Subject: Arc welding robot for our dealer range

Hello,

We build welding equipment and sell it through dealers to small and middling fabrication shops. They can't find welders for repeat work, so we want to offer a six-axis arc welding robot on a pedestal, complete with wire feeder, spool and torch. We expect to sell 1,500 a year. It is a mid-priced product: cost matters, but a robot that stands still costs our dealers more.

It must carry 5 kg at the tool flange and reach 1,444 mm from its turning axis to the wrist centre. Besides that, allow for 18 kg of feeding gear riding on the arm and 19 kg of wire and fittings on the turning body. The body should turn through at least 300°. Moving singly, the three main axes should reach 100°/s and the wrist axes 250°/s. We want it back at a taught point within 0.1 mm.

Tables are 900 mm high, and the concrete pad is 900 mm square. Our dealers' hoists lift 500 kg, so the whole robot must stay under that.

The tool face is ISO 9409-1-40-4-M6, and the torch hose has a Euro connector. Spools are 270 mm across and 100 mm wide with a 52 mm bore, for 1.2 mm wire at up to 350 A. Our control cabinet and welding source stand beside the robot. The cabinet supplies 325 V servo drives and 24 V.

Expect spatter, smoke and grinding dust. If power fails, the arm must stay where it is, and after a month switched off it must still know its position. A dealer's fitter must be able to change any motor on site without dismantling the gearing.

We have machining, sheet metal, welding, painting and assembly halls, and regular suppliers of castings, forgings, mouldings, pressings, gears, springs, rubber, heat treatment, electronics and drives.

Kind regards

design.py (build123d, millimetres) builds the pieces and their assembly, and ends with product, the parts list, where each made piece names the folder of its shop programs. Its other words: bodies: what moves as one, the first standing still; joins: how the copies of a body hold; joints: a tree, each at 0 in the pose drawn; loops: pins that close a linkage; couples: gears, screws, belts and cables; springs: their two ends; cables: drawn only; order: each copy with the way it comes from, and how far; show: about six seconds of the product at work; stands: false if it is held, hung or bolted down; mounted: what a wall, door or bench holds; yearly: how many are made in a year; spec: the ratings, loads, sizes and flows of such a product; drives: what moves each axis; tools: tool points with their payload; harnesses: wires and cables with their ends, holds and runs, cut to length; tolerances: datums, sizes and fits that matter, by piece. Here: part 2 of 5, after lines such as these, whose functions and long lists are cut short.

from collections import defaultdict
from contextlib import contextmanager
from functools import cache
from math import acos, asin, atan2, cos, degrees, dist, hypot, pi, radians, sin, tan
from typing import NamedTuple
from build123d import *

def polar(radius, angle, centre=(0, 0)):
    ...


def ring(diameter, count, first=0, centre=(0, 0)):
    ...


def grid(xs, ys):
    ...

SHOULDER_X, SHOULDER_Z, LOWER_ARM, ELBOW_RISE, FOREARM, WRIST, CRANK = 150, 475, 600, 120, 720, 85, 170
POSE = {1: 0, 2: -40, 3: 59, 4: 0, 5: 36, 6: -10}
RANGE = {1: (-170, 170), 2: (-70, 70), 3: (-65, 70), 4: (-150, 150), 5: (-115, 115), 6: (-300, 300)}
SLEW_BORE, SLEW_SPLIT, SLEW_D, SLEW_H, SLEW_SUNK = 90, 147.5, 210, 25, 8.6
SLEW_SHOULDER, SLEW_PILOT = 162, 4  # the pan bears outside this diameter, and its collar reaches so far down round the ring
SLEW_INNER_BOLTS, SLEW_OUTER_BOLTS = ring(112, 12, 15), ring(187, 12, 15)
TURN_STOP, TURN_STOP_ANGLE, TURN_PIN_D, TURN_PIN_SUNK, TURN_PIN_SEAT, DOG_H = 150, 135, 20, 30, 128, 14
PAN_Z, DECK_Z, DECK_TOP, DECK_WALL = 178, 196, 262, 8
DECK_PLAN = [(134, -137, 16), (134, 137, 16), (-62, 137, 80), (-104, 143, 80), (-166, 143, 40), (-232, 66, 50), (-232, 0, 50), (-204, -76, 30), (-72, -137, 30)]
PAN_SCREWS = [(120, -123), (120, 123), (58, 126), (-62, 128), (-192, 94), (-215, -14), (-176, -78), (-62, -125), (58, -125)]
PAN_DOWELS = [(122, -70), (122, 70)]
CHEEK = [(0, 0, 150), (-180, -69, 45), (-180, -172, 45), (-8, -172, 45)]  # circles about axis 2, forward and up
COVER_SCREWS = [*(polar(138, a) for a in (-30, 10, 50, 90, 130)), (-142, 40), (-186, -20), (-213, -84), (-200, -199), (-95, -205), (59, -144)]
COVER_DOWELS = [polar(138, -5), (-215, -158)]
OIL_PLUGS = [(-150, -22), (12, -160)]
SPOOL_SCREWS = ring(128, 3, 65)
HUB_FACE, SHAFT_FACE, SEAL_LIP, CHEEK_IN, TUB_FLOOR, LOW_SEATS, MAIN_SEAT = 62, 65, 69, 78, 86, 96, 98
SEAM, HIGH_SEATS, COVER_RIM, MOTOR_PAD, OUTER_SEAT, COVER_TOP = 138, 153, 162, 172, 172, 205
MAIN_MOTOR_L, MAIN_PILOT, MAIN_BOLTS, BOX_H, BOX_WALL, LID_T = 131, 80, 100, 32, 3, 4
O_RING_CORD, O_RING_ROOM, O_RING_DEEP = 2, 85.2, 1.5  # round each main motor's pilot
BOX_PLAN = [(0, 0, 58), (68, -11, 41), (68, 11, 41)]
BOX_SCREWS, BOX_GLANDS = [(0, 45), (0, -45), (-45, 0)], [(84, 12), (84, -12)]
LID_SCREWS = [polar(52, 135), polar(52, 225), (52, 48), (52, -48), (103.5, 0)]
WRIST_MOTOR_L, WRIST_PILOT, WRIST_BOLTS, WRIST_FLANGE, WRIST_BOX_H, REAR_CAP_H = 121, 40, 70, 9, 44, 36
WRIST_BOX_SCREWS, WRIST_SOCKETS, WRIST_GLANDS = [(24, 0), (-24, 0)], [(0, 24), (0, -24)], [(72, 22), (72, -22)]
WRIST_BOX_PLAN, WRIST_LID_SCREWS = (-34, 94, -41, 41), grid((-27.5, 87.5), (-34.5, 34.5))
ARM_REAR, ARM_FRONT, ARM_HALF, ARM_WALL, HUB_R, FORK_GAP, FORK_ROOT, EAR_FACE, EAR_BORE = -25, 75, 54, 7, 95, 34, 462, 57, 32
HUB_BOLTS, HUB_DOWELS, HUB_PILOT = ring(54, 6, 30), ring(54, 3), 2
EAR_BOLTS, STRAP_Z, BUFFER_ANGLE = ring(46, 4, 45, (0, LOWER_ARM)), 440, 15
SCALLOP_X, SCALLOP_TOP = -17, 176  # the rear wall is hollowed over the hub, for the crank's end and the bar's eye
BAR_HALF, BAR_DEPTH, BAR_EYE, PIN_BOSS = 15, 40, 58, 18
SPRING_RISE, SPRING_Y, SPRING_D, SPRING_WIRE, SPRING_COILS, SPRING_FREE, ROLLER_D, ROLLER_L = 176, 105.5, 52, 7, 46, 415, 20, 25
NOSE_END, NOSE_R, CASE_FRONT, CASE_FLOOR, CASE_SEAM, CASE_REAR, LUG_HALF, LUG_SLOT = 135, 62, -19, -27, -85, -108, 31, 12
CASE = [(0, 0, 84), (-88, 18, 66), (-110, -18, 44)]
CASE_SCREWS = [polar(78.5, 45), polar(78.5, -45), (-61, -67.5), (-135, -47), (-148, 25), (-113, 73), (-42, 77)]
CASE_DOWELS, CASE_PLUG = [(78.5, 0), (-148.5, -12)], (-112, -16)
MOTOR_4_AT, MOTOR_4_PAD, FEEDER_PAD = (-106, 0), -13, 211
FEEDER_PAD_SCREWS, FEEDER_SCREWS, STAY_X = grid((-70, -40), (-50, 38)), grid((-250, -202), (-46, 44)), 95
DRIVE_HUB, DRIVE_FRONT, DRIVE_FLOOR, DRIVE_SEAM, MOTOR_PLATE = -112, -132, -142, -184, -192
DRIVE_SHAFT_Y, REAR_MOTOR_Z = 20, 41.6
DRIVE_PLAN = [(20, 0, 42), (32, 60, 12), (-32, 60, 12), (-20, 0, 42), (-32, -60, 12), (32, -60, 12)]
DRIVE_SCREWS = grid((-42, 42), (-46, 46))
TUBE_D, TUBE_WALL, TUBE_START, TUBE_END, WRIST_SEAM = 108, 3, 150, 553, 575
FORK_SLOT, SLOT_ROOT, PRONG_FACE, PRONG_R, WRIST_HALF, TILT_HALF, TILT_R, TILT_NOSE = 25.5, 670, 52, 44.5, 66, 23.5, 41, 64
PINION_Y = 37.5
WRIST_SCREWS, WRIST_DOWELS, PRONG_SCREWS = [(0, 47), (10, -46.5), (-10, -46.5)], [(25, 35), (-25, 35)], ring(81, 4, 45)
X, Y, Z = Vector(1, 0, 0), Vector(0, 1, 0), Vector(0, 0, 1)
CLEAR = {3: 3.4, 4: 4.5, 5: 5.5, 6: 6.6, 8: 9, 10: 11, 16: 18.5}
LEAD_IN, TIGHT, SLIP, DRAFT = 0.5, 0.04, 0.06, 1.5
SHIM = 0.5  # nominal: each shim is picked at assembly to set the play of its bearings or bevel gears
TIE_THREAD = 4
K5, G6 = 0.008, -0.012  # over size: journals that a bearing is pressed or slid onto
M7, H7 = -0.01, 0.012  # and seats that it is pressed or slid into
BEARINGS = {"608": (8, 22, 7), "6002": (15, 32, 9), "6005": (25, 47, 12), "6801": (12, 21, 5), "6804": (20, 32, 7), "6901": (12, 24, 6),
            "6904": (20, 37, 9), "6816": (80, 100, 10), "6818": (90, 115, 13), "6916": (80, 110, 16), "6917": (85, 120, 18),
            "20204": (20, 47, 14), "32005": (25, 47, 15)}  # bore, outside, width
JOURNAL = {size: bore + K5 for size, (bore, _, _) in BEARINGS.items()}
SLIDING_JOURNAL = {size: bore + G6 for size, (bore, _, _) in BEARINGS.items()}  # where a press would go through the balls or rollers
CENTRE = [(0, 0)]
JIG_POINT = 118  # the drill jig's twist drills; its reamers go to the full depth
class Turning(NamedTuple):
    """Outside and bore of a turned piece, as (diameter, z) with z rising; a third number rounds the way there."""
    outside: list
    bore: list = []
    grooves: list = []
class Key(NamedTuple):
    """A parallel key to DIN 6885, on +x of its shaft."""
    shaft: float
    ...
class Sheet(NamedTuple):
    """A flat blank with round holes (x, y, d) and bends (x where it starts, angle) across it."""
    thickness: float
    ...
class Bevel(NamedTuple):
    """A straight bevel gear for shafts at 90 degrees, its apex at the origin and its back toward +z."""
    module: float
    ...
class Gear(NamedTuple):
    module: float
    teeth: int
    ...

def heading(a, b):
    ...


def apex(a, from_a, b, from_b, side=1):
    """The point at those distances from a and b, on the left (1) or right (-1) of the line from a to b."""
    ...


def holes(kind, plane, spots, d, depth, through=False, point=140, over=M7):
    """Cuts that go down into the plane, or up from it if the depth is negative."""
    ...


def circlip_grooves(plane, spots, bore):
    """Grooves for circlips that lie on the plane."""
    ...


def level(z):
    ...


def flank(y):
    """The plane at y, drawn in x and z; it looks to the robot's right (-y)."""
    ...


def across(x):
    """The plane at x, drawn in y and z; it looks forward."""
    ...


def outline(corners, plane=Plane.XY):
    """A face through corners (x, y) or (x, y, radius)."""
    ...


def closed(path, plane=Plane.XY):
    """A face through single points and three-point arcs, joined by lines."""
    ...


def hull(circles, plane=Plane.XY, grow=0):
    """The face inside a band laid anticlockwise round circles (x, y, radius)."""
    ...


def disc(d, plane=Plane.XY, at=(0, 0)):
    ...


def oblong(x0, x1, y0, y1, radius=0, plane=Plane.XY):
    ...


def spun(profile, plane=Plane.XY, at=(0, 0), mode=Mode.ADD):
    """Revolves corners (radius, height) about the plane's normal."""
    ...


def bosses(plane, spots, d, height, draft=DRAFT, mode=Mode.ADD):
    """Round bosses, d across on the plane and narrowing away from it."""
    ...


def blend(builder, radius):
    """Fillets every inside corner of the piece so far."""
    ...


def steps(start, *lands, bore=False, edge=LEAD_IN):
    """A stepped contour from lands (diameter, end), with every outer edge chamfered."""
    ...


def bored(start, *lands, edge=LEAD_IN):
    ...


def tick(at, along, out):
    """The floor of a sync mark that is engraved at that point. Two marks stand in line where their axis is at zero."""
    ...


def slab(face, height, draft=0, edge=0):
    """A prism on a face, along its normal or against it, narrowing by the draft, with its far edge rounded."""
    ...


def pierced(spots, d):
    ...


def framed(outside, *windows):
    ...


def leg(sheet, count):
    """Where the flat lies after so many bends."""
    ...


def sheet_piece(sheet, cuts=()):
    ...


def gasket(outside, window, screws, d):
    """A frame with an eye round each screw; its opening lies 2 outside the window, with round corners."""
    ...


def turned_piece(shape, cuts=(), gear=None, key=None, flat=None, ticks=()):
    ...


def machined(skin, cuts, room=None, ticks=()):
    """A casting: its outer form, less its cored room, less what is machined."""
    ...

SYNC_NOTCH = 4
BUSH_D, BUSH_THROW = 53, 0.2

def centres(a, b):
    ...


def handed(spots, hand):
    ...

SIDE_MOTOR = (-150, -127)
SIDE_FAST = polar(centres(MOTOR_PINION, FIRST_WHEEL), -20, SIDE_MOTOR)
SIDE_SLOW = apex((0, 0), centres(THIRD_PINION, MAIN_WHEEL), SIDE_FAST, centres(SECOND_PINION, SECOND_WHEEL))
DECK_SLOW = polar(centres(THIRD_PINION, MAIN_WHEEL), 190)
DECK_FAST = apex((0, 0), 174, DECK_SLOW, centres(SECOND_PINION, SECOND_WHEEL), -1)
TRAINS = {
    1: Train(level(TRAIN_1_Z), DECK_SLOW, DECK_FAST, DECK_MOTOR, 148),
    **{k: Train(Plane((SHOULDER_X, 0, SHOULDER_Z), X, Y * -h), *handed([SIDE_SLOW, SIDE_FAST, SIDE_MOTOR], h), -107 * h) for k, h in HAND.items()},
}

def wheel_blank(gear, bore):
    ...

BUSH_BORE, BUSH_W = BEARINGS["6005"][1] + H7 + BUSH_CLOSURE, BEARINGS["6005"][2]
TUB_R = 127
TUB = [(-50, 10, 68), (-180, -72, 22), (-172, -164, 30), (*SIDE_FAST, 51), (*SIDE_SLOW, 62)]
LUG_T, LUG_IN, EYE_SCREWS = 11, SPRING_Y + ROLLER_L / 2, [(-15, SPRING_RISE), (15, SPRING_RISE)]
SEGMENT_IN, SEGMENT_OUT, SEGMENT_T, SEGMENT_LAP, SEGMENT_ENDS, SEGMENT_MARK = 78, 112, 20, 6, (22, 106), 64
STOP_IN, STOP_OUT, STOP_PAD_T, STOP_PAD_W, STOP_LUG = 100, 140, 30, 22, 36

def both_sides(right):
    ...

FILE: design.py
PAN_CUTS = [
    *holes("seat", level(PAN_Z - SLEW_PILOT), CENTRE, SLEW_D, -2 - SLEW_PILOT),
    *holes("room", level(PAN_Z + 2), CENTRE, SLEW_SHOULDER, -1),
    *holes("seat", level(DECK_Z), CENTRE, 150, 12),
    *holes("room", level(DECK_Z - 12), CENTRE, 144, 4, True),
    *holes("seat", level(DECK_Z), [TRAINS[1].bush], BUSH_D, BUSH_W + SHIM),
    *holes("seat", level(DECK_Z), [DECK_FAST], 32, 9 + SHIM, over=H7),
    *holes("room", level(DECK_Z - 12 - SHIM), [DECK_SLOW], 40, 0.5),
    *holes("room", level(DECK_Z - 9 - SHIM), [DECK_FAST], 26, 0.5),
    *holes("tap", level(PAN_Z + 2), SLEW_OUTER_BOLTS, 8, -10.5),
    *holes("spot", level(PAN_Z), PAN_SCREWS, 15, -8),
    *holes("drill", level(PAN_Z + 8), PAN_SCREWS, CLEAR[8], PAN_Z + 5 - DECK_Z, True),
    *holes("ream", level(DECK_Z), PAN_DOWELS, 8, 11),
]


def pan_skin(stock=0):
    with BuildPart() as skin:
        add(slab(outline(DECK_PLAN, level(DECK_Z + stock)), PAN_Z - DECK_Z - stock, DRAFT))
        bosses(level(PAN_Z - 5), CENTRE, 138, 30, 2, Mode.SUBTRACT)
        collar = [(-3, PAN_Z), (-2, PAN_Z - SLEW_PILOT), (7, PAN_Z - SLEW_PILOT), (9, PAN_Z)]
        spun([(SLEW_D / 2 + r, z) for r, z in collar])
        add(slab(oblong(-TURN_STOP - 12, -TURN_STOP + 14, -11, 11, 3, level(PAN_Z)), -DOG_H, DRAFT, 2).rotate(Axis.Z, TURN_STOP_ANGLE))
    return skin.part


def make_gear_pan():
    return machined(pan_skin(), PAN_CUTS)


def cover_cuts(hand):
    motor, fast, slow, bush = handed([SIDE_MOTOR, SIDE_FAST, SIDE_SLOW, TRAINS[3].bush], hand)
    return [
        *holes("seat", level(OUTER_SEAT), CENTRE, 110, -16 - SHIM, over=H7),
        *holes("seat", level(COVER_TOP), CENTRE, 110, 8),
        *holes("seat", level(COVER_TOP - 8), CENTRE, 100, 9, True),
        *holes("seat", level(HIGH_SEATS), [bush], BUSH_D, -BUSH_W - SHIM),
        *holes("seat", level(HIGH_SEATS), [fast], 32, -9 - SHIM, over=H7),
        *holes("room", level(HIGH_SEATS + 12 + SHIM), [slow], 40, -0.5),
        *holes("room", level(HIGH_SEATS + 9 + SHIM), [fast], 26, -0.5),
        *holes("room", level(MOTOR_PAD), [motor], O_RING_ROOM, O_RING_DEEP),
        *holes("seat", level(MOTOR_PAD - O_RING_DEEP), [motor], MAIN_PILOT, MOTOR_PAD - O_RING_DEEP - HIGH_SEATS, True),
        *holes("tap", level(MOTOR_PAD), ring(MAIN_BOLTS, 4, hand * TRAINS[3].box + 45, motor), 6, 12),
        *holes("spot", level(COVER_RIM + 2), handed(COVER_SCREWS, hand), 16, 4),
        *holes("drill", level(COVER_RIM - 2), handed(COVER_SCREWS, hand), CLEAR[8], COVER_RIM - 2 - SEAM, True),
        *holes("ream", level(SEAM), handed(COVER_DOWELS, hand), 8, SEAM - COVER_RIM, True),
        *holes("spot", level(COVER_RIM + 4), handed(OIL_PLUGS, hand), 20, 2),
        *holes("tap", level(COVER_RIM + 2), handed(OIL_PLUGS, hand), 12, COVER_RIM + 2 - HIGH_SEATS, True),
        *holes("tap", level(COVER_TOP), handed(SPOOL_SCREWS, hand), 8, 14),
    ]


def cover_skin(hand):
    with BuildPart() as skin:
        add(slab(hull(CHEEK, level(SEAM)), COVER_RIM - SEAM, 3, 7))
        spun([(0, COVER_RIM - 2), (128, COVER_RIM - 2), (110, 184, 45), (76, 197, 6), (73, COVER_TOP), (0, COVER_TOP)])
        for spot, d, top in ((SIDE_MOTOR, 122, MOTOR_PAD), (SIDE_SLOW, 68, 171), (SIDE_FAST, 48, 169)):
            bosses(level(COVER_RIM - 1), [spot], d, top - COVER_RIM + 1, 8)
        blend(skin, 3)
        bosses(level(COVER_RIM - 1), OIL_PLUGS, 28, 5, 8)
        if hand < 0:
            mirror(about=Plane.XZ, mode=Mode.REPLACE)
    return skin.part


def cover_room(hand):
    with BuildPart() as room:
        spun([(0, SEAM - 5), (TUB_R, SEAM - 5), (TUB_R - 1, HIGH_SEATS - 1, 3), (116, HIGH_SEATS - 1), (102, 176, 30), (74, 187, 4), (72, OUTER_SEAT), (0, OUTER_SEAT)])
        bosses(level(195), [SIDE_SLOW], 70, HIGH_SEATS - 195, 3, Mode.SUBTRACT)
        add(slab(hull(TUB, level(SEAM - 5), 0.5), HIGH_SEATS - SEAM + 5, 2, 2))
        bosses(level(SEAM), CENTRE, 98, 80, 2)
        bosses(level(SEAM), [SIDE_MOTOR], MAIN_PILOT - 4, 50, 2)
        if hand < 0:
            mirror(about=Plane.XZ, mode=Mode.REPLACE)
    return room.part


def make_right_cover():
    return machined(cover_skin(1), cover_cuts(1), cover_room(1))


def make_left_cover():
    return machined(cover_skin(-1), cover_cuts(-1), cover_room(-1))


MOTOR_BOX_CUTS = [
    *holes("tap", level(BOX_H), LID_SCREWS, 4, 10),
    *holes("tap", level(0), BOX_GLANDS, 12, -5, True),
    *holes("drill", level(0), BOX_SCREWS, CLEAR[4], -BOX_WALL, True),
]
MOTOR_GASKET = gasket(hull(BOX_PLAN), hull(BOX_PLAN, grow=-BOX_WALL - 3), LID_SCREWS, 4)


def make_motor_gasket():
    return sheet_piece(MOTOR_GASKET)


def motor_box_body():
    return slab(hull(BOX_PLAN, level(BOX_H)), -BOX_H, DRAFT, 2)


@cache
def motor_box_skin():
    with BuildPart() as room:
        add(slab(hull(BOX_PLAN, level(BOX_H), -BOX_WALL), BOX_WALL - BOX_H, DRAFT, 1))
        bosses(level(BOX_WALL), LID_SCREWS, 10, BOX_H - BOX_WALL, mode=Mode.SUBTRACT)
        bosses(level(BOX_WALL), BOX_GLANDS, 19, 2, 10, Mode.SUBTRACT)
    with BuildPart() as box:
        add(motor_box_body())
        add(room.part, mode=Mode.SUBTRACT)
        add(slab(oblong(-34, 47, -24, 24, 3, level(BOX_WALL)), -BOX_WALL, 3), mode=Mode.SUBTRACT)
    return box.part


def make_motor_box():
    return machined(motor_box_skin(), MOTOR_BOX_CUTS)


def make_motor_lid():
    with BuildPart() as lid:
        add(slab(hull(BOX_PLAN), LID_T, DRAFT, 1.5))
        spun([(0, LID_T), (24, LID_T), (22, LID_T + 4, 2), (0, LID_T + 4)])
        spun([(0, 0), (21, 0), (19, LID_T + 1, 1.5), (0, LID_T + 1)], mode=Mode.SUBTRACT)
        bosses(level(0), LID_SCREWS, 4.8, LID_T, 2, Mode.SUBTRACT)
    return lid.part


LIFTING_EYE = Sheet(6, oblong(-14, 96, -26, 26, 5), [*pierced([(0, x) for x, _ in EYE_SCREWS], CLEAR[6]), (68, 0, 32)], [(22, 25)], 9)
GUIDE = Sheet(4, oblong(-10, 162, -23, 23, 4), pierced([(0, -11), (0, 11)], CLEAR[5]), [(18, 90), (122, 30)], 4)
GUIDE_TIE = leg(GUIDE, 1) * Pos(102, 6, 0) * Rot(180, 0, 90)  # the bundle runs up the guide, to the left of the bar's swing
GUIDE_CUTS = holes("tap", Plane(GUIDE_TIE), CENTRE, TIE_THREAD, GUIDE.thickness, True)
# A stay on one screw of motor 1 holds up the cables of motors 1 and 2. Its tongue lies in the motor's flute, which keeps it from turning.
CABLE_STAY_HALF = [(-5.5, 5.5, 5), (0, 5.5), (12, 8), (22, 8), (30, 13), (102, 13, 4)]
CABLE_STAY = Sheet(2.5, outline(CABLE_STAY_HALF + handed(CABLE_STAY_HALF[::-1], -1)), pierced(CENTRE, CLEAR[6]), [(12, 90)], 2.5)
CABLE_STAY_TIE = leg(CABLE_STAY, 1) * Pos(70, 0, 0) * Rot(180, 0, 0)  # the cables pass under the bar when the arm lies back
CABLE_STAY_CUTS = holes("tap", Plane(CABLE_STAY_TIE), CENTRE, TIE_THREAD, CABLE_STAY.thickness, True)


def make_cable_stay():
    return sheet_piece(CABLE_STAY, CABLE_STAY_CUTS)


def make_lifting_eye():
    return sheet_piece(LIFTING_EYE)


def make_cable_guide():
    return sheet_piece(GUIDE, GUIDE_CUTS)


# ---------------------------------------------------------------- lower arm, crank, bar and springs
HUB_ROOM, HUB_BOSS = (-44, 45), SHAFT_FACE + HUB_PILOT
BUFFER_PAD = Plane(Rot(0, -BUFFER_ANGLE, 0) * across(HUB_R + 1).location * Pos(-18, 0, 0))
SEGMENT_SCREWS, SEGMENT_DOWELS = ([polar(85.5, SEGMENT_MARK + angle) for angle in angles] for angles in ((-12, 12), (-36, -24, 0, 24, 36)))
CRANK_MARK = polar(HUB_R - 1, 185)  # sync ribs of axis 3, on the hub and on the crank
ARM_TIES, ARM_WINDOW = [Plane((SCALLOP_X, 28, 155), Y, -X), Plane((ARM_FRONT, 0, 400), Y, X)], 290
LOWER_ARM_CUTS = [
    *holes("seat", flank(HUB_BOSS), CENTRE, 80, -HUB_PILOT),
    *holes("tap", flank(SHAFT_FACE), HUB_BOLTS, 10, HUB_ROOM[1] - SHAFT_FACE, True),
    *holes("ream", flank(SHAFT_FACE), HUB_DOWELS, 10, HUB_ROOM[1] - SHAFT_FACE, True),
    *holes("tap", flank(HUB_FACE), SEGMENT_SCREWS, 5, -11),
    *holes("ream", flank(HUB_FACE), SEGMENT_DOWELS, 8, -12.5, point=JIG_POINT),
    *holes("seat", flank(-HUB_FACE), CENTRE, 100, 15),
    *holes("room", flank(15 - HUB_FACE), CENTRE, 94, 3, True),
    *(cut for s in (1, -1) for cut in holes("seat", flank(-s * EAR_FACE), [(0, LOWER_ARM)], EAR_BORE, s * (EAR_FACE - FORK_GAP), True)),
    *(cut for s in (1, -1) for cut in holes("tap", flank(-s * EAR_FACE), EAR_BOLTS, 6, s * 12)),
    *(cut for s in (1, -1) for cut in holes("tap", flank(-s * ARM_HALF), [(12, STRAP_Z)], 5, s * ARM_WALL, True)),
]
LOWER_ARM_JIG = [*holes("tap", BUFFER_PAD, CENTRE, 6, 10, True), *(cut for plane in ARM_TIES for cut in holes("tap", plane, CENTRE, TIE_THREAD, ARM_WALL, True))]


@cache
def lower_arm_skin():
    scallop = [(-48, 50, 16), (SCALLOP_X, 105, 80), (SCALLOP_X, SCALLOP_TOP, 30), (ARM_REAR, SCALLOP_TOP + 16, 16)]
    side = [*scallop, (ARM_REAR, 470, 300), (-40, LOWER_ARM + 37, 34), (26, LOWER_ARM + 37, 34), (ARM_FRONT, 490, 150), (ARM_FRONT, 20, 20)]
    with BuildPart() as skin:
        add(slab(outline(side, flank(0)), ARM_HALF, DRAFT, 12))
        spun([(0, 0), (HUB_R, 0), (HUB_R - 1.6, HUB_FACE), (0, HUB_FACE)], flank(0))
        bosses(flank(-FORK_GAP), [(0, LOWER_ARM)], 66, EAR_FACE - FORK_GAP, 3)
        mirror(about=Plane.XZ)
        add(slab(oblong(-28, 28, -28, 28, 8, BUFFER_PAD), -8))
        blend(skin, 3)
        bosses(flank(HUB_FACE), CENTRE, 104, HUB_FACE - HUB_BOSS, 20)
        bosses(flank(0), [CRANK_MARK], 9, HUB_FACE - 2)
    return skin.part


@cache
def lower_arm_room():
    scallop = [(ARM_REAR + ARM_WALL, SCALLOP_TOP + 18, 10), (SCALLOP_X + ARM_WALL, SCALLOP_TOP + 2, 36), (SCALLOP_X + ARM_WALL, 20, 8)]
    inside = [*scallop, (ARM_FRONT - ARM_WALL, 20, 8), (ARM_FRONT - ARM_WALL, 480, 140), (44, 555, 12), (ARM_REAR + ARM_WALL, 555, 12)]
    window = [(0, 0), (-22, 60), (-22, 140), (-130, 140), (-130, -120), (130, -120), (130, -102)]
    with BuildPart() as room:
        add(both_sides(slab(outline(inside, flank(0)), ARM_HALF - ARM_WALL, edge=7)))
        extrude(disc(2 * (HUB_R - 9), flank(HUB_ROOM[1])), HUB_ROOM[1] - HUB_ROOM[0])
        extrude(outline(window, flank(HUB_ROOM[1])), HUB_ROOM[1] - HUB_ROOM[0])
        extrude(oblong(-FORK_GAP, FORK_GAP, FORK_ROOT + 13, LOWER_ARM + 70, 22, across(-70)), 175)
        extrude(oblong(-FORK_GAP, FORK_GAP, FORK_ROOT, LOWER_ARM, 8, across(-70)), 70)  # deeper in the rear wall, for the upper arm's tail
        extrude(disc(52, across(-60), (0, ARM_WINDOW)), 50)  # the core's window in the rear wall
    return room.part


def make_lower_arm():
    return machined(lower_arm_skin(), LOWER_ARM_CUTS + LOWER_ARM_JIG, lower_arm_room())


SEGMENT_NOTCH = oblong(SEGMENT_OUT - 4, SEGMENT_OUT + 1, -SYNC_NOTCH / 2, SYNC_NOTCH / 2).rotate(Axis.Z, SEGMENT_MARK)
HORN_TIP, HORN_ROOT = 6, 20  # degrees


def segment_arc(radius, short=0):
    return [polar(radius, angle) for angle in (SEGMENT_ENDS[0] + short, SEGMENT_MARK, SEGMENT_ENDS[1] - short)]


def segment_plan():
    (first, _, last), (first_back, _, last_back) = segment_arc(STOP_OUT), segment_arc(STOP_OUT, HORN_TIP)
    plan = closed([[first], [first_back], segment_arc(SEGMENT_OUT, HORN_ROOT), [last_back], [last], segment_arc(SEGMENT_IN)[::-1]])
    return (plan - SEGMENT_NOTCH).faces()[0]


SEGMENT, SEGMENT_FOOT, SEGMENT_WEB = Sheet(SEGMENT_T, segment_plan()), SEGMENT_T - SEGMENT_LAP, 6.5
SEGMENT_REBATE = closed([segment_arc(STOP_IN - 1, -10), segment_arc(SEGMENT_IN - 4, -10)[::-1]], level(SEGMENT_FOOT))  # it laps over the hub's rim
SEGMENT_CUTS = [
    *holes("spot", level(0), SEGMENT_SCREWS, 10, SEGMENT_WEB - SEGMENT_FOOT),
    *holes("drill", level(SEGMENT_FOOT - SEGMENT_WEB), SEGMENT_SCREWS, CLEAR[5], -SEGMENT_WEB, True),
    *holes("ream", level(0), SEGMENT_DOWELS, 8, -SEGMENT_FOOT, True),
]
STRAP_R, STRAP_LEG = 12, 12 - ARM_REAR - 12
STRAP_BEND = Sheet(2, None, radius=STRAP_R).allowance(90)
STRAP_BACK = 2 * (ARM_HALF - STRAP_R)
STRAP_L = 2 * (STRAP_LEG + STRAP_BEND) + STRAP_BACK
STRAP = Sheet(2, oblong(-11, STRAP_L + 11, -12, 12, 8), pierced([(0, 0), (STRAP_L, 0)], CLEAR[5]), [(STRAP_LEG, 90), (STRAP_LEG + STRAP_BEND + STRAP_BACK, 90)], STRAP_R)
# The damper stops axis 3 both ways: the bar's shank meets it at 71 degrees and its upper eye at -68. No two castings meet before 74 or -71.
DAMPER = Sheet(8, oblong(-40, 40, -12, 12, 2))


def make_sync_segment():
    with BuildPart() as segment:
        add(sheet_piece(SEGMENT, SEGMENT_CUTS))
        extrude(SEGMENT_REBATE, SEGMENT_LAP, mode=Mode.SUBTRACT)
    return segment.part


def make_stop_pad():
    with BuildPart() as pad:
        extrude(oblong(STOP_IN, STOP_OUT, -STOP_PAD_W / 2, STOP_PAD_W / 2), STOP_PAD_T)
    return pad.part


def make_damper_strap():
    return sheet_piece(STRAP)


def make_bar_damper():
    return sheet_piece(DAMPER)


CRANK_WEB, CRANK_BOSS, CRANK_SHOULDER = (-41, -20), -58, -47
BAR_PIN_D, BAR_PIN_L, BAR_PIN_COLLAR = 24, 35, 28
CRANK_CUTS = [
    *holes("tap", flank(-SHAFT_FACE), HUB_BOLTS, 10, 18),
    *holes("ream", flank(-SHAFT_FACE), HUB_DOWELS, 10, 15.5),
    *holes("seat", flank(-PIN_BOSS), [(-CRANK, 0)], BAR_PIN_D, CRANK_BOSS + PIN_BOSS, True),
]


@cache
def crank_skin():
    middle, knee = sum(CRANK_WEB) / 2, (-95, -40, 27)
    with BuildPart() as skin:
        for way in (1, -1):
            for ends in ([(0, 0, 46), knee], [(-90, -42, 24), (-CRANK, 0, 23)]):
                add(slab(hull(ends, flank(middle)), way * (CRANK_WEB[1] - middle), 3, 4))
            add(slab(hull([(*CRANK_MARK, 2.5), (CRANK_MARK[0], -20, 6)], flank(middle)), way * 7, 3))
        bosses(flank(middle), [(-CRANK, 0)], 52, middle - CRANK_BOSS)
        bosses(flank(middle), [(-CRANK, 0)], 52, middle + PIN_BOSS)
        bosses(flank(middle), CENTRE, 86, middle - CRANK_SHOULDER)
        extrude(disc(SLIDING_JOURNAL["6816"], flank(CRANK_SHOULDER)), SHAFT_FACE + CRANK_SHOULDER)
    return skin.part


def make_crank():
    return machined(crank_skin(), CRANK_CUTS)


BAR_ENDS = [(0, 0), (0, LOWER_ARM)]
BAR_CUTS = [
    *holes("seat", flank(BAR_HALF + 4), BAR_ENDS, 47, -28),
    *circlip_grooves(Plane((0, 5, 0), X, Y), handed(BAR_ENDS, -1), 47),
    *holes("seat", flank(-9), BAR_ENDS, 40, -7, True),
]
BAR_NIPPLES = [Plane(Pos(0, 10, z) * Rot(0, angle, 0) * Pos(0, 0, BAR_EYE / 2 - 0.1)) for (_, z), angle in zip(BAR_ENDS, (-62, -118))]
BAR_JIG = [cut for seat in BAR_NIPPLES for cut in holes("tap", seat, CENTRE, 6, 6, True)]


@cache
def bar_skin():
    half = BAR_DEPTH / 2
    with BuildPart() as skin:
        section = [(half, 0), (half - 1, BAR_HALF - 5, 2), (half - 6, BAR_HALF - 1, 2)]
        section += [(-x, *rest) for x, *rest in section[::-1]]
        extrude(outline(section + handed(section[-2:0:-1], -1)), LOWER_ARM)
        bosses(flank(0), BAR_ENDS, BAR_EYE, BAR_HALF + 1)
        bosses(flank(0), BAR_ENDS, BAR_EYE, -BAR_HALF - 4)
    return skin.part


def make_parallel_bar():
    return machined(bar_skin(), BAR_CUTS + BAR_JIG)


BAR_PIN_SHANK = BAR_PIN_D + M7 + TIGHT
BAR_PIN = Turning(steps(-PIN_BOSS - BAR_PIN_L, (BAR_PIN_SHANK, -PIN_BOSS), (BAR_PIN_COLLAR, -9), (SLIDING_JOURNAL["20204"], 4.8)))
BAR_PIN_CUTS = [*holes("tap", level(4.8), CENTRE, 6, 13), *holes("tap", level(-PIN_BOSS - BAR_PIN_L), CENTRE, 6, -14)]
PIN_FLANGE, PIN_END, SEAL_DISC = EAR_FACE + SHIM + 6, SPRING_Y - ROLLER_L / 2, 0.3
ELBOW_PIN = Turning(steps(LUG_HALF - 15, (SLIDING_JOURNAL["32005"], LUG_HALF + SEAL_DISC), (EAR_BORE - SLIP, EAR_FACE + SHIM), (60, PIN_FLANGE),
                          (24, PIN_END), (12 - SLIP, PIN_END + ROLLER_L)))
ELBOW_SHIM = Sheet(SHIM, disc(60), [(0, 0, EAR_BORE + 0.4), *pierced(ring(46, 4, 45), CLEAR[6])])  # sets the taper rollers' preload
ELBOW_PIN_CUTS = [*holes("tap", level(PIN_END + ROLLER_L), CENTRE, 6, 13), *holes("drill", level(PIN_FLANGE), ring(46, 4, 45), CLEAR[6], 6, True)]
ROLLER = Turning(steps(0.1, (28, ROLLER_L - 0.1)), bored(0.1, (12, ROLLER_L - 0.1), edge=0), [(ROLLER_D, 8, ROLLER_L - 8)])
SPRING_SPAN = dist((0, SPRING_RISE), polar(LOWER_ARM, 90 - POSE[2]))
SPRING_L = SPRING_SPAN + ROLLER_D + SPRING_WIRE


def make_bar_pin():
    return turned_piece(BAR_PIN, BAR_PIN_CUTS)


def make_elbow_pin():
    return turned_piece(ELBOW_PIN, ELBOW_PIN_CUTS)


def make_elbow_shim():
    return sheet_piece(ELBOW_SHIM)


def make_spring_roller():
    return turned_piece(ROLLER)


def make_balancing_spring():
    loop = (SPRING_D - SPRING_WIRE) / 2
    coils_from = 2 * loop - SPRING_WIRE / 2
    with BuildPart() as spring:
        extrude(level(coils_from) * framed(disc(SPRING_D), disc(SPRING_D - 2 * SPRING_WIRE)), SPRING_L - 2 * coils_from)
        for z, inward in ((loop, 1), (SPRING_L - loop, -1)):
            revolve(disc(SPRING_WIRE, level(z), (loop, 0)), Axis((0, 0, z), Y))
            extrude(disc(SPRING_WIRE - 0.2, level(z), (-loop, 0)), inward * loop)
        extrude(disc(SPRING_D + 2), SPRING_L, mode=Mode.INTERSECT)
    return spring.part


# ---------------------------------------------------------------- belt stages of axes 4 to 6 and the gears of axis 4
BELT_PITCH, BELT_W, BELT_BACK, PULLEY_W, PULLEY_HUB, PULLEY_FLANGE, SMALL_TEETH, LARGE_TEETH = 3, 9, 1.2, 9.8, 7, 1.2, 19, 66  # 6.4 teeth in mesh
GROOVE_D, GROOVE_DEEP, GROOVE_TIP = 2, 1.3, 0.25  # HTD 3M
SMALL_D, LARGE_D = (teeth * BELT_PITCH / pi - 0.76 for teeth in (SMALL_TEETH, LARGE_TEETH))
BELT_SPAN = hypot(DRIVE_SHAFT_Y, REAR_MOTOR_Z)
PILOT_ROOM = WRIST_PILOT + 2  # on M4 screws in its 5.5 holes, each motor shifts 0.75 either way to tension its belt
ROLL_PINION, ROLL_WHEEL = Gear(0.8, 12, CASE_SEAM, -68, 0.45), Gear(0.8, 178, -83, -69, -0.45)
PULLEY_HUB_D, PULLEY_4_X, PULLEY_X = 22, -37, {5: -176, 6: -162}
PULLEY_L = PULLEY_W + PULLEY_FLANGE
ROLL_KEY, PULLEY_KEY = Key(80, 8, 7, 4, ROLL_WHEEL.start + 1.5, 12), Key(8, 2, 2, 1.2, 0.5, 10)
LAYSHAFT_AT = apex((0, 0), centres(ROLL_PINION, ROLL_WHEEL), MOTOR_4_AT, BELT_SPAN, -1)
LAYSHAFT_KEY = PULLEY_KEY._replace(start=PULLEY_4_X - PULLEY_L + PULLEY_KEY.start)
SHAFT_FLAT = 3.7

# A partition with two lip seals parts the dry room of the belt from the oil bath of the gears.
# It carries the layshaft's front bearing, so that the pulley overhangs, with a belt's width free in front of it.
PARTITION_X, PARTITION_T, LAYSHAFT_TRACK, SPACER_TRACK = -49, 12, 14, 85
LAYSHAFT_SEAL_ROOM = 5.5
LAYSHAFT_SHOULDER = PARTITION_X - PARTITION_T + LAYSHAFT_SEAL_ROOM
PARTITION_SCREWS = [*(polar(65, angle) for angle in (-100, -25, 55)), (-35, 65), (-124, 48), (-112, -43)]
PARTITION_DOWELS = [polar(65, 15), (-135, 18)]
PARTITION = Sheet(PARTITION_T, hull(CASE, grow=-12.5), [(0, 0, 96), (*LAYSHAFT_AT, 18)])
PARTITION_CUTS = [
    *holes("seat", level(0), CENTRE, 100, -PARTITION_T, True),
    *holes("seat", level(0), [LAYSHAFT_AT], 22, -LAYSHAFT_SEAL_ROOM),
    *holes("seat", level(0), [LAYSHAFT_AT], 21, -LAYSHAFT_SEAL_ROOM - 5),
    *holes("drill", level(0), PARTITION_SCREWS, CLEAR[5], -PARTITION_T, True),
    *holes("ream", level(0), PARTITION_DOWELS, 5, -PARTITION_T, True),
    *holes("spot", level(PARTITION_T), [MOTOR_4_AT], 12, 4.5),
]
# A pin in the tube's wheel meets a lug of the cover just past 150 degrees each way.
ROLL_STOP, *ROLL_LUGS = (polar(60, heading((0, 0), LAYSHAFT_AT) + angle) for angle in (180, 16, -16))
ROLL_WHEEL_CUTS = holes("drill", level(ROLL_WHEEL.end), [ROLL_STOP], 8, ROLL_WHEEL.end - ROLL_WHEEL.start, True)
# Each belt runs between the motor pulley's hub on one side and the shaft pulley's flange on the other.
MOTOR_PULLEY = Turning(steps(-PULLEY_HUB, (PULLEY_HUB_D, 0), (SMALL_D, PULLEY_W), edge=0.3), bored(-PULLEY_HUB, (8, PULLEY_W), edge=0))
MOTOR_PULLEY_CUTS = holes("tap", across(PULLEY_HUB_D / 2), [(0, -PULLEY_HUB / 2)], 4, 8, True)
SHAFT_PULLEY = Turning(steps(-PULLEY_FLANGE, (66, 0), (LARGE_D, PULLEY_W), edge=0.3), bored(-PULLEY_FLANGE, (PULLEY_KEY.shaft - 0.01, PULLEY_W), edge=0))
LAYSHAFT = Turning(
    [*steps(CASE_SEAM - 7, (SLIDING_JOURNAL["608"], CASE_SEAM), (ROLL_PINION.tip, ROLL_PINION.end + 2), edge=0.3)[:-1],
     *steps(ROLL_PINION.end + 6, (LAYSHAFT_TRACK, LAYSHAFT_SHOULDER), (JOURNAL["6801"], PULLEY_4_X - PULLEY_L), (JOURNAL["608"], PULLEY_4_X), edge=0.3)[1:]],
    [],
    [(8, ROLL_PINION.end, ROLL_PINION.end + 8)],
)
ROLL_BLANK = wheel_blank(ROLL_WHEEL, 80 + 2 * K5)
TUBE_SPACER = Turning(steps(ROLL_WHEEL.end, (SPACER_TRACK, CASE_FLOOR)), bored(ROLL_WHEEL.end, (80 + SLIP, CASE_FLOOR)))  # it goes on with sealant


def groove_centres(d):
    """In a pulley of that diameter, the centres of the root and of one rounded tip of the groove on +x."""
    root = (d / 2 - GROOVE_DEEP + GROOVE_D / 2, 0)
    return root, apex((0, 0), d / 2 - GROOVE_TIP, root, GROOVE_D / 2 + GROOVE_TIP)


def pulley(blank, d, teeth, cuts=(), key=None):
    root, tip = groove_centres(d)
    leaves, lands = heading(tip, root), heading((0, 0), tip)
    side = [polar(GROOVE_TIP, angle, tip) for angle in (leaves, (leaves + lands) / 2, lands)]
    other, clear = handed(side, -1), polar(d / 2 + 1, lands)
    groove = closed([side[::-1], [side[0], (d / 2 - GROOVE_DEEP, 0), other[0]], other, handed([clear], -1), [clear]])
    with BuildPart() as piece:
        add(turned_piece(blank, cuts, key=key))
        extrude([groove.rotate(Axis.Z, 360 * k / teeth) for k in range(teeth)], PULLEY_W, dir=Z, mode=Mode.SUBTRACT)
    return piece.part


def make_motor_pulley():
    return pulley(MOTOR_PULLEY, SMALL_D, SMALL_TEETH, MOTOR_PULLEY_CUTS)


def make_shaft_pulley():
    return pulley(SHAFT_PULLEY, LARGE_D, LARGE_TEETH, key=PULLEY_KEY)


def make_layshaft():
    return turned_piece(LAYSHAFT, gear=ROLL_PINION, key=LAYSHAFT_KEY)


def make_elbow_partition():
    return sheet_piece(PARTITION, PARTITION_CUTS)


def make_tube_spacer():
    return turned_piece(TUBE_SPACER)


def make_tube_wheel():
    return turned_piece(ROLL_BLANK, ROLL_WHEEL_CUTS, ROLL_WHEEL, ROLL_KEY)


# ---------------------------------------------------------------- elbow housing
def station(x):
    """The plane across the upper arm at x, with its origin on the tube's axis."""
    return Plane((x, 0, ELBOW_RISE), Y, X)


TAIL_BOSS, TAIL_STRUT, TAIL_BELLY, TAIL_BACK = -54, 22, -19, 36
TAIL_THROAT, THROAT_R = Pos(0, 0, ELBOW_RISE) * Rot(-11.7, 0, 0) * Pos(0, 0, 0.6 - CASE[0][2]), 5  # the tail leaves the case's sloping underside in a full round
# With motor 4 drawn out, its belt slides off the layshaft's free end and leaves by the motor's hole; the oil bath stays shut.
# Through this port under the case the belt is guided on, seen and gauged
ROLL_PORT, ROLL_PORT_D, ROLL_PORT_DEEP = Plane((-32, -86, 48), X, -Z), 26, 38
LEDGE, LEDGE_STOCK = hull(CASE, station(PARTITION_X), -12), 2.5  # for the partition
NOSE_TICK = tick((NOSE_END - 4, 0, ELBOW_RISE + NOSE_R), X, Z)
ELBOW_TIES = [Plane((-58, 0, 34), Y, -Z), Plane((-62, -110, 53), Y, -Z)]
ELBOW_CUTS = [
    *holes("seat", station(NOSE_END), CENTRE, 115, 18),
    *holes("seat", station(CASE_FLOOR), CENTRE, 100, -10),
    *holes("seat", ROLL_PORT, CENTRE, ROLL_PORT_D, 5.5),
    *holes("spot", ROLL_PORT.offset(-5.5), CENTRE, ROLL_PORT_D - 2, ROLL_PORT_DEEP - 5.5),
    *holes("room", station(MOTOR_4_PAD), [MOTOR_4_AT], PILOT_ROOM, MOTOR_4_PAD - CASE_FLOOR, True),
    *holes("tap", station(MOTOR_4_PAD), ring(WRIST_BOLTS, 4, 45, MOTOR_4_AT), 4, 8),
    *holes("tap", station(CASE_SEAM), CASE_SCREWS, 4, -12),
    *holes("ream", station(CASE_SEAM), CASE_DOWELS, 5, -7),
    *holes("tap", station(PARTITION_X), PARTITION_SCREWS, 5, -10),
    *holes("ream", station(PARTITION_X), PARTITION_DOWELS, 5, -7),
    *(cut for s in (1, -1) for cut in holes("seat", flank(-s * LUG_HALF), CENTRE, 47, s * 15)),
    *holes("room", flank(LUG_HALF - 15), CENTRE, 40, 30 - 2 * LUG_HALF, True),
    *holes("seat", flank(-PIN_BOSS), [(-CRANK, 0)], BAR_PIN_D, TAIL_BOSS + PIN_BOSS, True),
    *holes("tap", level(FEEDER_PAD), FEEDER_PAD_SCREWS, 6, 10),
    *holes("spot", flank(NOSE_R + 2), [(STAY_X, ELBOW_RISE)], 18, -3),
    *holes("tap", flank(NOSE_R - 1), [(STAY_X, ELBOW_RISE)], 6, -10, True),
    *(cut for plane in ELBOW_TIES for cut in holes("tap", plane, CENTRE, TIE_THREAD, 6.5)),
]


@cache
def elbow_skin():
    with BuildPart() as skin:
        add(slab(hull(CASE, station(CASE_SEAM)), CASE_FRONT - CASE_SEAM, DRAFT, 8))
        spun([(0, CASE_FRONT - 1), (NOSE_R + 11, CASE_FRONT - 1), (NOSE_R + 3.5, CASE_FRONT + 4, 8), (NOSE_R, NOSE_END), (0, NOSE_END)], station(0))
        add(slab(oblong(MOTOR_4_AT[0] - 32, MOTOR_4_AT[0] + 32, -32, 32, 6, station(CASE_FRONT - 1)), MOTOR_4_PAD - CASE_FRONT + 1, 5))
        extrude(hull([(0, 0, 36), (8, 72, 52)], flank(LUG_HALF)), 2 * LUG_HALF)  # the lug between the lower arm's ears
        extrude(oblong(-LUG_SLOT, LUG_SLOT, -60, 35, 6, across(-60)), 130, mode=Mode.SUBTRACT)  # the cables cross the axis in it
        extrude(Rot(0, -RANGE[3][1], 0) * oblong(-BAR_HALF - 1, BAR_HALF + 1, -40, 40, 0, across(-26)), -15, mode=Mode.SUBTRACT)  # room for the bar
        tail = [(0, -34), (-110, TAIL_BELLY, 100), (-CRANK, TAIL_BELLY), (-CRANK, 22), (CASE_SEAM + 1, TAIL_BACK), (CASE_SEAM + 1, 52), (0, 52)]
        add(slab(outline(tail, flank(-PIN_BOSS + 1)), LUG_HALF - PIN_BOSS))  # the tail, for the bar
        bosses(flank(-PIN_BOSS), [(-CRANK, 0)], 52, -TAIL_BOSS - PIN_BOSS, 3)
        strut = [(-CRANK, TAIL_BELLY), (-139, TAIL_BELLY, 20), (-34, 31, 6), (-34, 52), *tail[5:2:-1]]
        extrude(outline(strut, flank(1 - LUG_HALF)), TAIL_STRUT)  # braces the tail against the bar's offset pull
        rib = [(-CRANK, 14), (-26, 14), (-26, 52), *tail[5:2:-1]]
        extrude(outline(rib, flank(-LUG_SLOT)), PIN_BOSS - LUG_SLOT)  # and this, on the bar's side
        extrude(TAIL_THROAT * hull([(x, -THROAT_R, THROAT_R) for x in (-160, CASE_SEAM + 2)], flank(12)), 55, mode=Mode.SUBTRACT)
        extrude(disc(BAR_EYE + 14, flank(-PIN_BOSS), (-CRANK, 0)), -PIN_BOSS, mode=Mode.SUBTRACT)
        extrude(disc(ROLL_PORT_D + 10, ROLL_PORT), -ROLL_PORT_DEEP - 2)
        extrude(oblong(CASE_SEAM + 4, CASE_FRONT - 5, -62, 50, 8, level(FEEDER_PAD)), -24)
        for plane in ELBOW_TIES:
            extrude(disc(28, plane), -10)
    return skin.part


@cache
def elbow_room():
    with BuildPart() as room:
        add(slab(hull(CASE, station(CASE_SEAM), -16), CASE_FLOOR - CASE_SEAM, edge=3))
        bosses(station(CASE_FLOOR), PARTITION_SCREWS + PARTITION_DOWELS, 14, CASE_SEAM - CASE_FLOOR, mode=Mode.SUBTRACT)
        add(slab(hull(CASE, station(CASE_SEAM - 10), -11), PARTITION_X - LEDGE_STOCK - CASE_SEAM + 10, edge=1))
        bore = [(47, CASE_FLOOR - 1), (47, CASE_FLOOR + 19), (55, CASE_FLOOR + 33), (53, NOSE_END - 17), (50, NOSE_END - 12), (50, NOSE_END + 25), (0, NOSE_END + 25)]
        spun([(0, CASE_FLOOR - 1), *bore], station(0))
    return room.part


def make_elbow_housing():
    with BuildPart() as housing:
        add(machined(elbow_skin(), ELBOW_CUTS, elbow_room(), [NOSE_TICK]))
        extrude(LEDGE, -2 * LEDGE_STOCK, mode=Mode.SUBTRACT)
    return housing.part


ELBOW_COVER_CUTS = [
    *holes("seat", station(CASE_REAR), CENTRE, 85, -7),
    *holes("room", station(CASE_REAR + 7), CENTRE, 76, -2, True),
    *holes("seat", station(CASE_SEAM), [LAYSHAFT_AT], 22, 7 + SHIM),
    *holes("spot", station(CASE_SEAM - 7 - SHIM), [LAYSHAFT_AT], 16, 0.5),
    *holes("ream", station(CASE_SEAM), CASE_DOWELS, 5, 7),
    *holes("spot", station(CASE_REAR), [CASE_PLUG], 20, -1),
    *holes("tap", station(CASE_REAR + 1), [CASE_PLUG], 12, -8, True),
    *holes("spot", station(CASE_REAR), CASE_SCREWS, 10, -6),
    *holes("drill", station(CASE_REAR + 6), CASE_SCREWS, CLEAR[4], CASE_REAR + 6 - CASE_SEAM, True),
]


def elbow_cover_skin():
    return slab(hull(CASE, station(CASE_SEAM)), CASE_REAR - CASE_SEAM, 3, 10)


def elbow_cover_room():
    with BuildPart() as room:
        add(slab(hull(CASE, station(CASE_SEAM + 4), -10.8), CASE_REAR + 5 - CASE_SEAM, 3, 4))
        bosses(station(CASE_REAR + 8), [LAYSHAFT_AT], 36, CASE_SEAM - CASE_REAR - 5.5, 3, Mode.SUBTRACT)
        bosses(station(CASE_REAR + 8), ROLL_LUGS, 15, 13, 3, Mode.SUBTRACT)
        bosses(station(CASE_SEAM), CENTRE, 72, -30, 2)
    return room.part


def make_elbow_cover():
    return machined(elbow_cover_skin(), ELBOW_COVER_CUTS, elbow_cover_room())


def wrist_box_plan(z, inset=0):
    x0, x1, y0, y1 = WRIST_BOX_PLAN
    return oblong(x0 + inset, x1 - inset, y0 + inset, y1 - inset, 10 - inset, level(z))


WRIST_BOX_CUTS = [
    *holes("tap", level(WRIST_BOX_H), WRIST_LID_SCREWS, 4, 10),
    *holes("tap", level(0), WRIST_GLANDS, 12, -5, True),
    *holes("drill", level(0), WRIST_BOX_SCREWS, CLEAR[4], -BOX_WALL, True),
]
ELBOW_GASKET = gasket(wrist_box_plan(0), wrist_box_plan(0, BOX_WALL + 3), WRIST_LID_SCREWS, 4)


def make_elbow_gasket():
    return sheet_piece(ELBOW_GASKET)


def elbow_box_body():
    return slab(wrist_box_plan(WRIST_BOX_H), -WRIST_BOX_H, DRAFT, 2)


@cache
def elbow_box_skin():
    with BuildPart() as room:
        add(slab(wrist_box_plan(WRIST_BOX_H, BOX_WALL), BOX_WALL - WRIST_BOX_H, DRAFT, 1))
        bosses(level(BOX_WALL), WRIST_LID_SCREWS, 9.6, WRIST_BOX_H - BOX_WALL, mode=Mode.SUBTRACT)
        bosses(level(BOX_WALL), WRIST_GLANDS, 19, 2, 10, Mode.SUBTRACT)
    with BuildPart() as box:
        add(elbow_box_body())
        add(room.part, mode=Mode.SUBTRACT)
        add(slab(oblong(-18, 18, -29, 29, 4, level(BOX_WALL)), -BOX_WALL, 3), mode=Mode.SUBTRACT)
    return box.part


def make_elbow_box():
    return machined(elbow_box_skin(), WRIST_BOX_CUTS)


def make_elbow_box_lid():
    with BuildPart() as lid:
        add(slab(wrist_box_plan(0), LID_T, DRAFT, 1.5))
        bosses(level(0), WRIST_LID_SCREWS, 4.8, LID_T, 2, Mode.SUBTRACT)
    return lid.part


# ---------------------------------------------------------------- arm tube (z along it), with the drive of axes 5 and 6 on its rear end
NUT_THREAD, NUT_PITCH, NUT_W = 75, 2, 14  # KMK15
# At 200 N m the nut clamps wheel, spacer and the rear bearing's inner ring against the spindle's shoulder with 14 kN, which holds 140 N m.
# None of that passes through the balls: a shim on the shoulder sets their preload, 0.5 kN
SPINDLE_SHOULDER = CASE_FLOOR + BEARINGS["6816"][2] + SHIM
SPINDLE = Turning(
    steps(DRIVE_FRONT, (70 - SLIP, ROLL_WHEEL.start - NUT_W - 1), (NUT_THREAD, ROLL_WHEEL.start + 1), (JOURNAL["6816"], SPINDLE_SHOULDER), (85, NOSE_END - 20),
          (JOURNAL["6818"], NOSE_END - 5), (97, NOSE_END + 2), (TUBE_D, TUBE_START), (TUBE_D - 2 * TUBE_WALL - 0.2, TUBE_START + 8)),
    bored(DRIVE_FRONT, (60, TUBE_START + 8), edge=0),
    [(72, ROLL_WHEEL.start - 3, ROLL_WHEEL.start + 1)],
)
SPINDLE_TICK = tick((0, TUBE_D / 2, NOSE_END + 6), Z, Y)
HUB_SCREW_X, DRIVE_HUB_R = (DRIVE_HUB + DRIVE_FRONT) / 2, 42
SPINDLE_JIG = [cut for s in (1, -1) for cut in holes("tap", across(s * 35), [(0, HUB_SCREW_X)], 5, s * 6, True)]
TUBE_FLANGE = Turning(steps(TUBE_END - 6, (TUBE_D - 2 * TUBE_WALL - 0.2, TUBE_END), (TUBE_D, WRIST_SEAM)))
SHAFT_SPOTS = [(DRIVE_SHAFT_Y, 0), (-DRIVE_SHAFT_Y, 0)]
TUBE_FLANGE_CUTS = [
    *holes("seat", level(WRIST_SEAM), SHAFT_SPOTS, 21, 16),
    *holes("drill", level(WRIST_SEAM - 16), SHAFT_SPOTS, 17, WRIST_SEAM - TUBE_END - 10, True),
    *holes("tap", level(WRIST_SEAM), WRIST_SCREWS, 6, 12),
    *holes("ream", level(WRIST_SEAM), WRIST_DOWELS, 5, 7),
]


def make_tube_spindle():
    return turned_piece(SPINDLE, SPINDLE_JIG, key=ROLL_KEY, ticks=[SPINDLE_TICK])


def make_arm_tube():
    return make_ring(TUBE_D - 2 * TUBE_WALL, TUBE_D, TUBE_END - TUBE_START)


def make_tube_flange():
    return turned_piece(TUBE_FLANGE, TUBE_FLANGE_CUTS)


# Through a port over each motor pulley, its belt is guided on, seen and gauged
BELT_PORTS = [Plane((0, s * 72, -163), X, Y * s) for s in (1, -1)]
DRIVE_CUTS = [
    *holes("seat", level(DRIVE_HUB), CENTRE, 70, DRIVE_HUB - DRIVE_FRONT),
    *holes("seat", level(DRIVE_FLOOR), SHAFT_SPOTS, 22, -7),
    *holes("drill", level(DRIVE_FLOOR + 7), SHAFT_SPOTS, 17, -6, True),
    *holes("tap", level(DRIVE_SEAM), DRIVE_SCREWS, 5, -12),
    *(cut for s in (1, -1) for cut in holes("spot", across(s * (DRIVE_HUB_R + 1)), [(0, HUB_SCREW_X)], 10, s * 3)),
    *(cut for s in (1, -1) for cut in holes("drill", across(s * (DRIVE_HUB_R - 2)), [(0, HUB_SCREW_X)], 5.2, s * 6, True)),
    *(cut for port in BELT_PORTS for cut in holes("seat", port, CENTRE, 32, 6.5, True)),
]


def drive_housing_skin():
    with BuildPart() as skin:
        add(slab(hull(DRIVE_PLAN, level(DRIVE_SEAM)), DRIVE_FRONT - 3 - DRIVE_SEAM, DRAFT, 6))
        bosses(level(DRIVE_FRONT - 4), CENTRE, 2 * DRIVE_HUB_R + 0.7, DRIVE_HUB - DRIVE_FRONT + 4)
        bosses(level(DRIVE_HUB), CENTRE, 65, DRIVE_FRONT + 2 - DRIVE_HUB, 3, Mode.SUBTRACT)
    return skin.part


def drive_housing_room():
    with BuildPart() as room:
        add(slab(hull(DRIVE_PLAN, level(DRIVE_SEAM - 4), -4.9), DRIVE_FLOOR - DRIVE_SEAM + 4, DRAFT, 3))
        bosses(level(DRIVE_FLOOR), DRIVE_SCREWS, 15, DRIVE_SEAM - DRIVE_FLOOR - 4, mode=Mode.SUBTRACT)
    return room.part


def make_drive_housing():
    return machined(drive_housing_skin(), DRIVE_CUTS, drive_housing_room())


REAR_MOTORS = [(0, REAR_MOTOR_Z), (0, -REAR_MOTOR_Z)]
MOTOR_MOUNT = Sheet(DRIVE_SEAM - MOTOR_PLATE, hull(DRIVE_PLAN), pierced(REAR_MOTORS, PILOT_ROOM))
REAR_MOTOR_SCREWS = [spot for at in REAR_MOTORS for spot in ring(WRIST_BOLTS, 4, 45, at)]
MOTOR_MOUNT_CUTS = [
    *holes("tap", level(MOTOR_MOUNT.thickness), REAR_MOTOR_SCREWS, 4, MOTOR_MOUNT.thickness, True),
    *holes("drill", level(MOTOR_MOUNT.thickness), DRIVE_SCREWS, CLEAR[5], MOTOR_MOUNT.thickness, True),
]
CAP_SCREWS, CAP_GLANDS = grid((-24, 24), (-REAR_MOTOR_Z, REAR_MOTOR_Z)), [(11, 0), (-11, 0)]
CAP_HALF, CAP_END, CAP_BRIDGE, CAP_ROOF = 34, 76, 10, 5
SHUT_OFF = 4  # degrees of lean where the two halves of the die shut on each other
CAP_FLOOR = Sheet(2, framed(oblong(-CAP_HALF, CAP_HALF, -CAP_END, CAP_END, 10), *(oblong(-18, 18, z - 29, z + 29, 4) for _, z in REAR_MOTORS)), pierced(CAP_SCREWS, CLEAR[5]))
# The glands stand on a bridge across the cap. The cables are threaded through them, and get their plugs in the open wells on each side;
# a lid then shuts each well
CAP_LID_SCREWS = grid((6.5 - CAP_HALF, CAP_HALF - 6.5), (CAP_BRIDGE + 6.5, CAP_END - 6.5))
REAR_CAP_CUTS = [
    *holes("drill", level(0), CAP_SCREWS, CLEAR[5], -BOX_WALL, True),
    *holes("tap", level(REAR_CAP_H), CAP_GLANDS, 12, CAP_ROOF, True),
    *holes("tap", level(REAR_CAP_H), CAP_LID_SCREWS + handed(CAP_LID_SCREWS, -1), 4, 10),
]


def cap_lid_plan(z=0, inset=0):
    return oblong(inset - CAP_HALF, CAP_HALF - inset, CAP_BRIDGE + inset, CAP_END - inset, 10 - inset, level(z))


CAP_LID = Sheet(3, cap_lid_plan(), pierced(CAP_LID_SCREWS, CLEAR[4]))
CAP_GASKET = gasket(cap_lid_plan(), cap_lid_plan(0, BOX_WALL + 3), CAP_LID_SCREWS, 4)


def make_cap_lid():
    return sheet_piece(CAP_LID)


def make_cap_gasket():
    return sheet_piece(CAP_GASKET)


def make_motor_plate():
    return sheet_piece(MOTOR_MOUNT, MOTOR_MOUNT_CUTS)


def make_cap_floor():
    return sheet_piece(CAP_FLOOR)


def rear_cap_body():
    with BuildPart() as body:
        add(slab(oblong(-CAP_HALF, CAP_HALF, -CAP_END, CAP_END, 10, level(REAR_CAP_H)), -REAR_CAP_H, DRAFT))
        wall, roof = CAP_HALF - BOX_WALL - 0.5, REAR_CAP_H - CAP_ROOF
        passage = [(22, CAP_BRIDGE + 10, roof, SHUT_OFF), (wall, CAP_BRIDGE + 2, roof, DRAFT), (wall, CAP_BRIDGE + 17, REAR_CAP_H - 16, SHUT_OFF)]  # under the bridge
        for x, y, z, lean in passage:
            add(slab(oblong(-x, x, -y, y, 4), z, lean, 1), mode=Mode.SUBTRACT)
    return body.part


@cache
def rear_cap_skin():
    with BuildPart() as well:
        add(slab(cap_lid_plan(REAR_CAP_H, BOX_WALL), BOX_WALL - REAR_CAP_H, DRAFT, 1))
        bosses(level(BOX_WALL), CAP_LID_SCREWS, 9.6, REAR_CAP_H - BOX_WALL, mode=Mode.SUBTRACT)
        add(slab(oblong(-17, 17, CAP_BRIDGE + 5, REAR_MOTOR_Z + 29, 3, level(BOX_WALL)), -BOX_WALL, 3))
    with BuildPart() as cap:
        add(rear_cap_body())
        add(both_sides(well.part), mode=Mode.SUBTRACT)
    return cap.part


def make_rear_cap():
    return machined(rear_cap_skin(), REAR_CAP_CUTS)


# ---------------------------------------------------------------- wrist: a spur pair and a bevel pair for each axis, then mitres for axis 6
SHAFT_PINION, SPUR_WHEEL = Gear(0.7, 12, 133, 144, 0.4), Gear(0.7, 38, 134, 144, -0.4)  # z runs back from the wrist's centre
BEVEL_PINION, BEVEL_WHEEL, MITRE = Bevel(1.25, 12, 56, 8, 0.35), Bevel(1.25, 56, 12, 8, -0.35), Bevel(1.5, 18, 18, 6, backlash=0.02)
SPUR_KEY, BEVEL_KEY, FLANGE_KEY = Key(10, 3, 3, 1.8, 135, 8), Key(16, 5, 5, 3, 46, 8), Key(16, 5, 5, 3, 65, 8)
SHAFT_SHOULDER, SHAFT_END = FOREARM - DRIVE_FLOOR - 7, FOREARM - DRIVE_SEAM - 1
# Each shaft's pinion lies between two bearings: a ball bearing in the tube's flange, and a needle bush HK0509 on its tip, in the fork.
TIP_TRACK, TIP_BUSH_D, TIP_BUSH_W, SHAFT_TIP = 5 - 0.004, 9, 9, 123
DRIVE_SHAFT = Turning(
    [*steps(SHAFT_TIP, (TIP_TRACK, SHAFT_PINION.start), (SHAFT_PINION.tip, 146), edge=0.3)[:-1],
     *steps(152, (JOURNAL["6801"], SHAFT_SHOULDER), (JOURNAL["608"], SHAFT_END), edge=0.3)[1:]],
    [],
    [(8, SHAFT_PINION.end, 154), (7, SHAFT_PINION.end, 149.5)],
)
DRIVE_KEYS = {number: PULLEY_KEY._replace(start=FOREARM - x - PULLEY_L + PULLEY_KEY.start) for number, x in PULLEY_X.items()}  # each shaft has both seats
PINION_HEEL, PINION_BEARINGS, PINION_CLIP = 35.5, (55, 114), 120
NEEDLE_TRACK, NEEDLE_W = 16 - 0.01, 13  # RNA4901, beside the mesh
SPACER_FROM = PINION_BEARINGS[0] + NEEDLE_W
PINION_SPACER = Turning(steps(SPACER_FROM, (23.9, PINION_BEARINGS[1]), edge=0.3), bored(SPACER_FROM, (21, PINION_BEARINGS[1]), edge=0))
PINION_SHAFT = Turning(
    [*BEVEL_PINION.tips, *steps(PINION_HEEL, (BEVEL_PINION.tips[1][0], 40), (NEEDLE_TRACK, SPACER_FROM + 2), (14.5, PINION_BEARINGS[1]),
                                (JOURNAL["6901"], SPUR_WHEEL.start), (SPUR_KEY.shaft + TIGHT / 2, SPUR_WHEEL.end), edge=0.3)[2:]],
    [],
    [(11, PINION_HEEL, 42)],
)
SPUR_BLANK = Turning(steps(SPUR_WHEEL.start, (SPUR_WHEEL.tip, SPUR_WHEEL.end), edge=0.3), bored(SPUR_WHEEL.start, (10, SPUR_WHEEL.end), edge=0))
WHEEL_SEAT, WHEEL_BACK = 45.3, 54.5
BEVEL_BLANK = Turning(
    [(BEVEL_WHEEL.tips[0][0], BEVEL_WHEEL.tips[0][1]), BEVEL_WHEEL.tips[1], (BEVEL_WHEEL.tips[1][0], 12.5), (30, 12.5), (30, WHEEL_BACK - PINION_Y)],
    bored(BEVEL_WHEEL.tips[0][1], (54, WHEEL_SEAT - PINION_Y), (16, WHEEL_BACK - PINION_Y), edge=0),
)
WRIST_FITS = WRIST_JOURNAL, WRIST_HUB, TRUNNION_END = JOURNAL["6804"], BEVEL_KEY.shaft + 0.03, SLIDING_JOURNAL["6801"]
SPACER_L = (WHEEL_SEAT - SHIM - TILT_HALF - 7) / 2  # one on each side of a prong's bearing, from the tilt body to the bevel wheel's shim
TRUNNION_SPACER = Turning(steps(0, (23.5, SPACER_L), edge=0), bored(0, (20.1, SPACER_L), edge=0))
DRAW_THREAD = holes("tap", level(WHEEL_BACK + 6), CENTRE, 6, 10)  # a screw in it draws the bevel wheel on, so that no bearing takes the press
TRUNNION_LANDS = [(WRIST_JOURNAL, WHEEL_SEAT - SHIM), (WRIST_HUB, WHEEL_BACK), (14, WHEEL_BACK + 1), (TRUNNION_END, WHEEL_BACK + 6)]
MITRE_HEAD, MITRE_BACK = [*MITRE.tips, MITRE.point(1, -1.8)], 16.5
MITRE_CUTS = holes("spot", level(MITRE.tips[0][1]), CENTRE, 18, -2.6)
CROSS_SHAFT = Turning([*MITRE_HEAD, (MITRE_HEAD[-1][0], MITRE_BACK), (WRIST_JOURNAL, MITRE_BACK), *steps(MITRE_BACK, *TRUNNION_LANDS, edge=0.3)[2:]])
FLANGE_BEARINGS = (19, TILT_NOSE - 9)
FLANGE_HEAD = FLANGE_BEARINGS[0] - SHIM
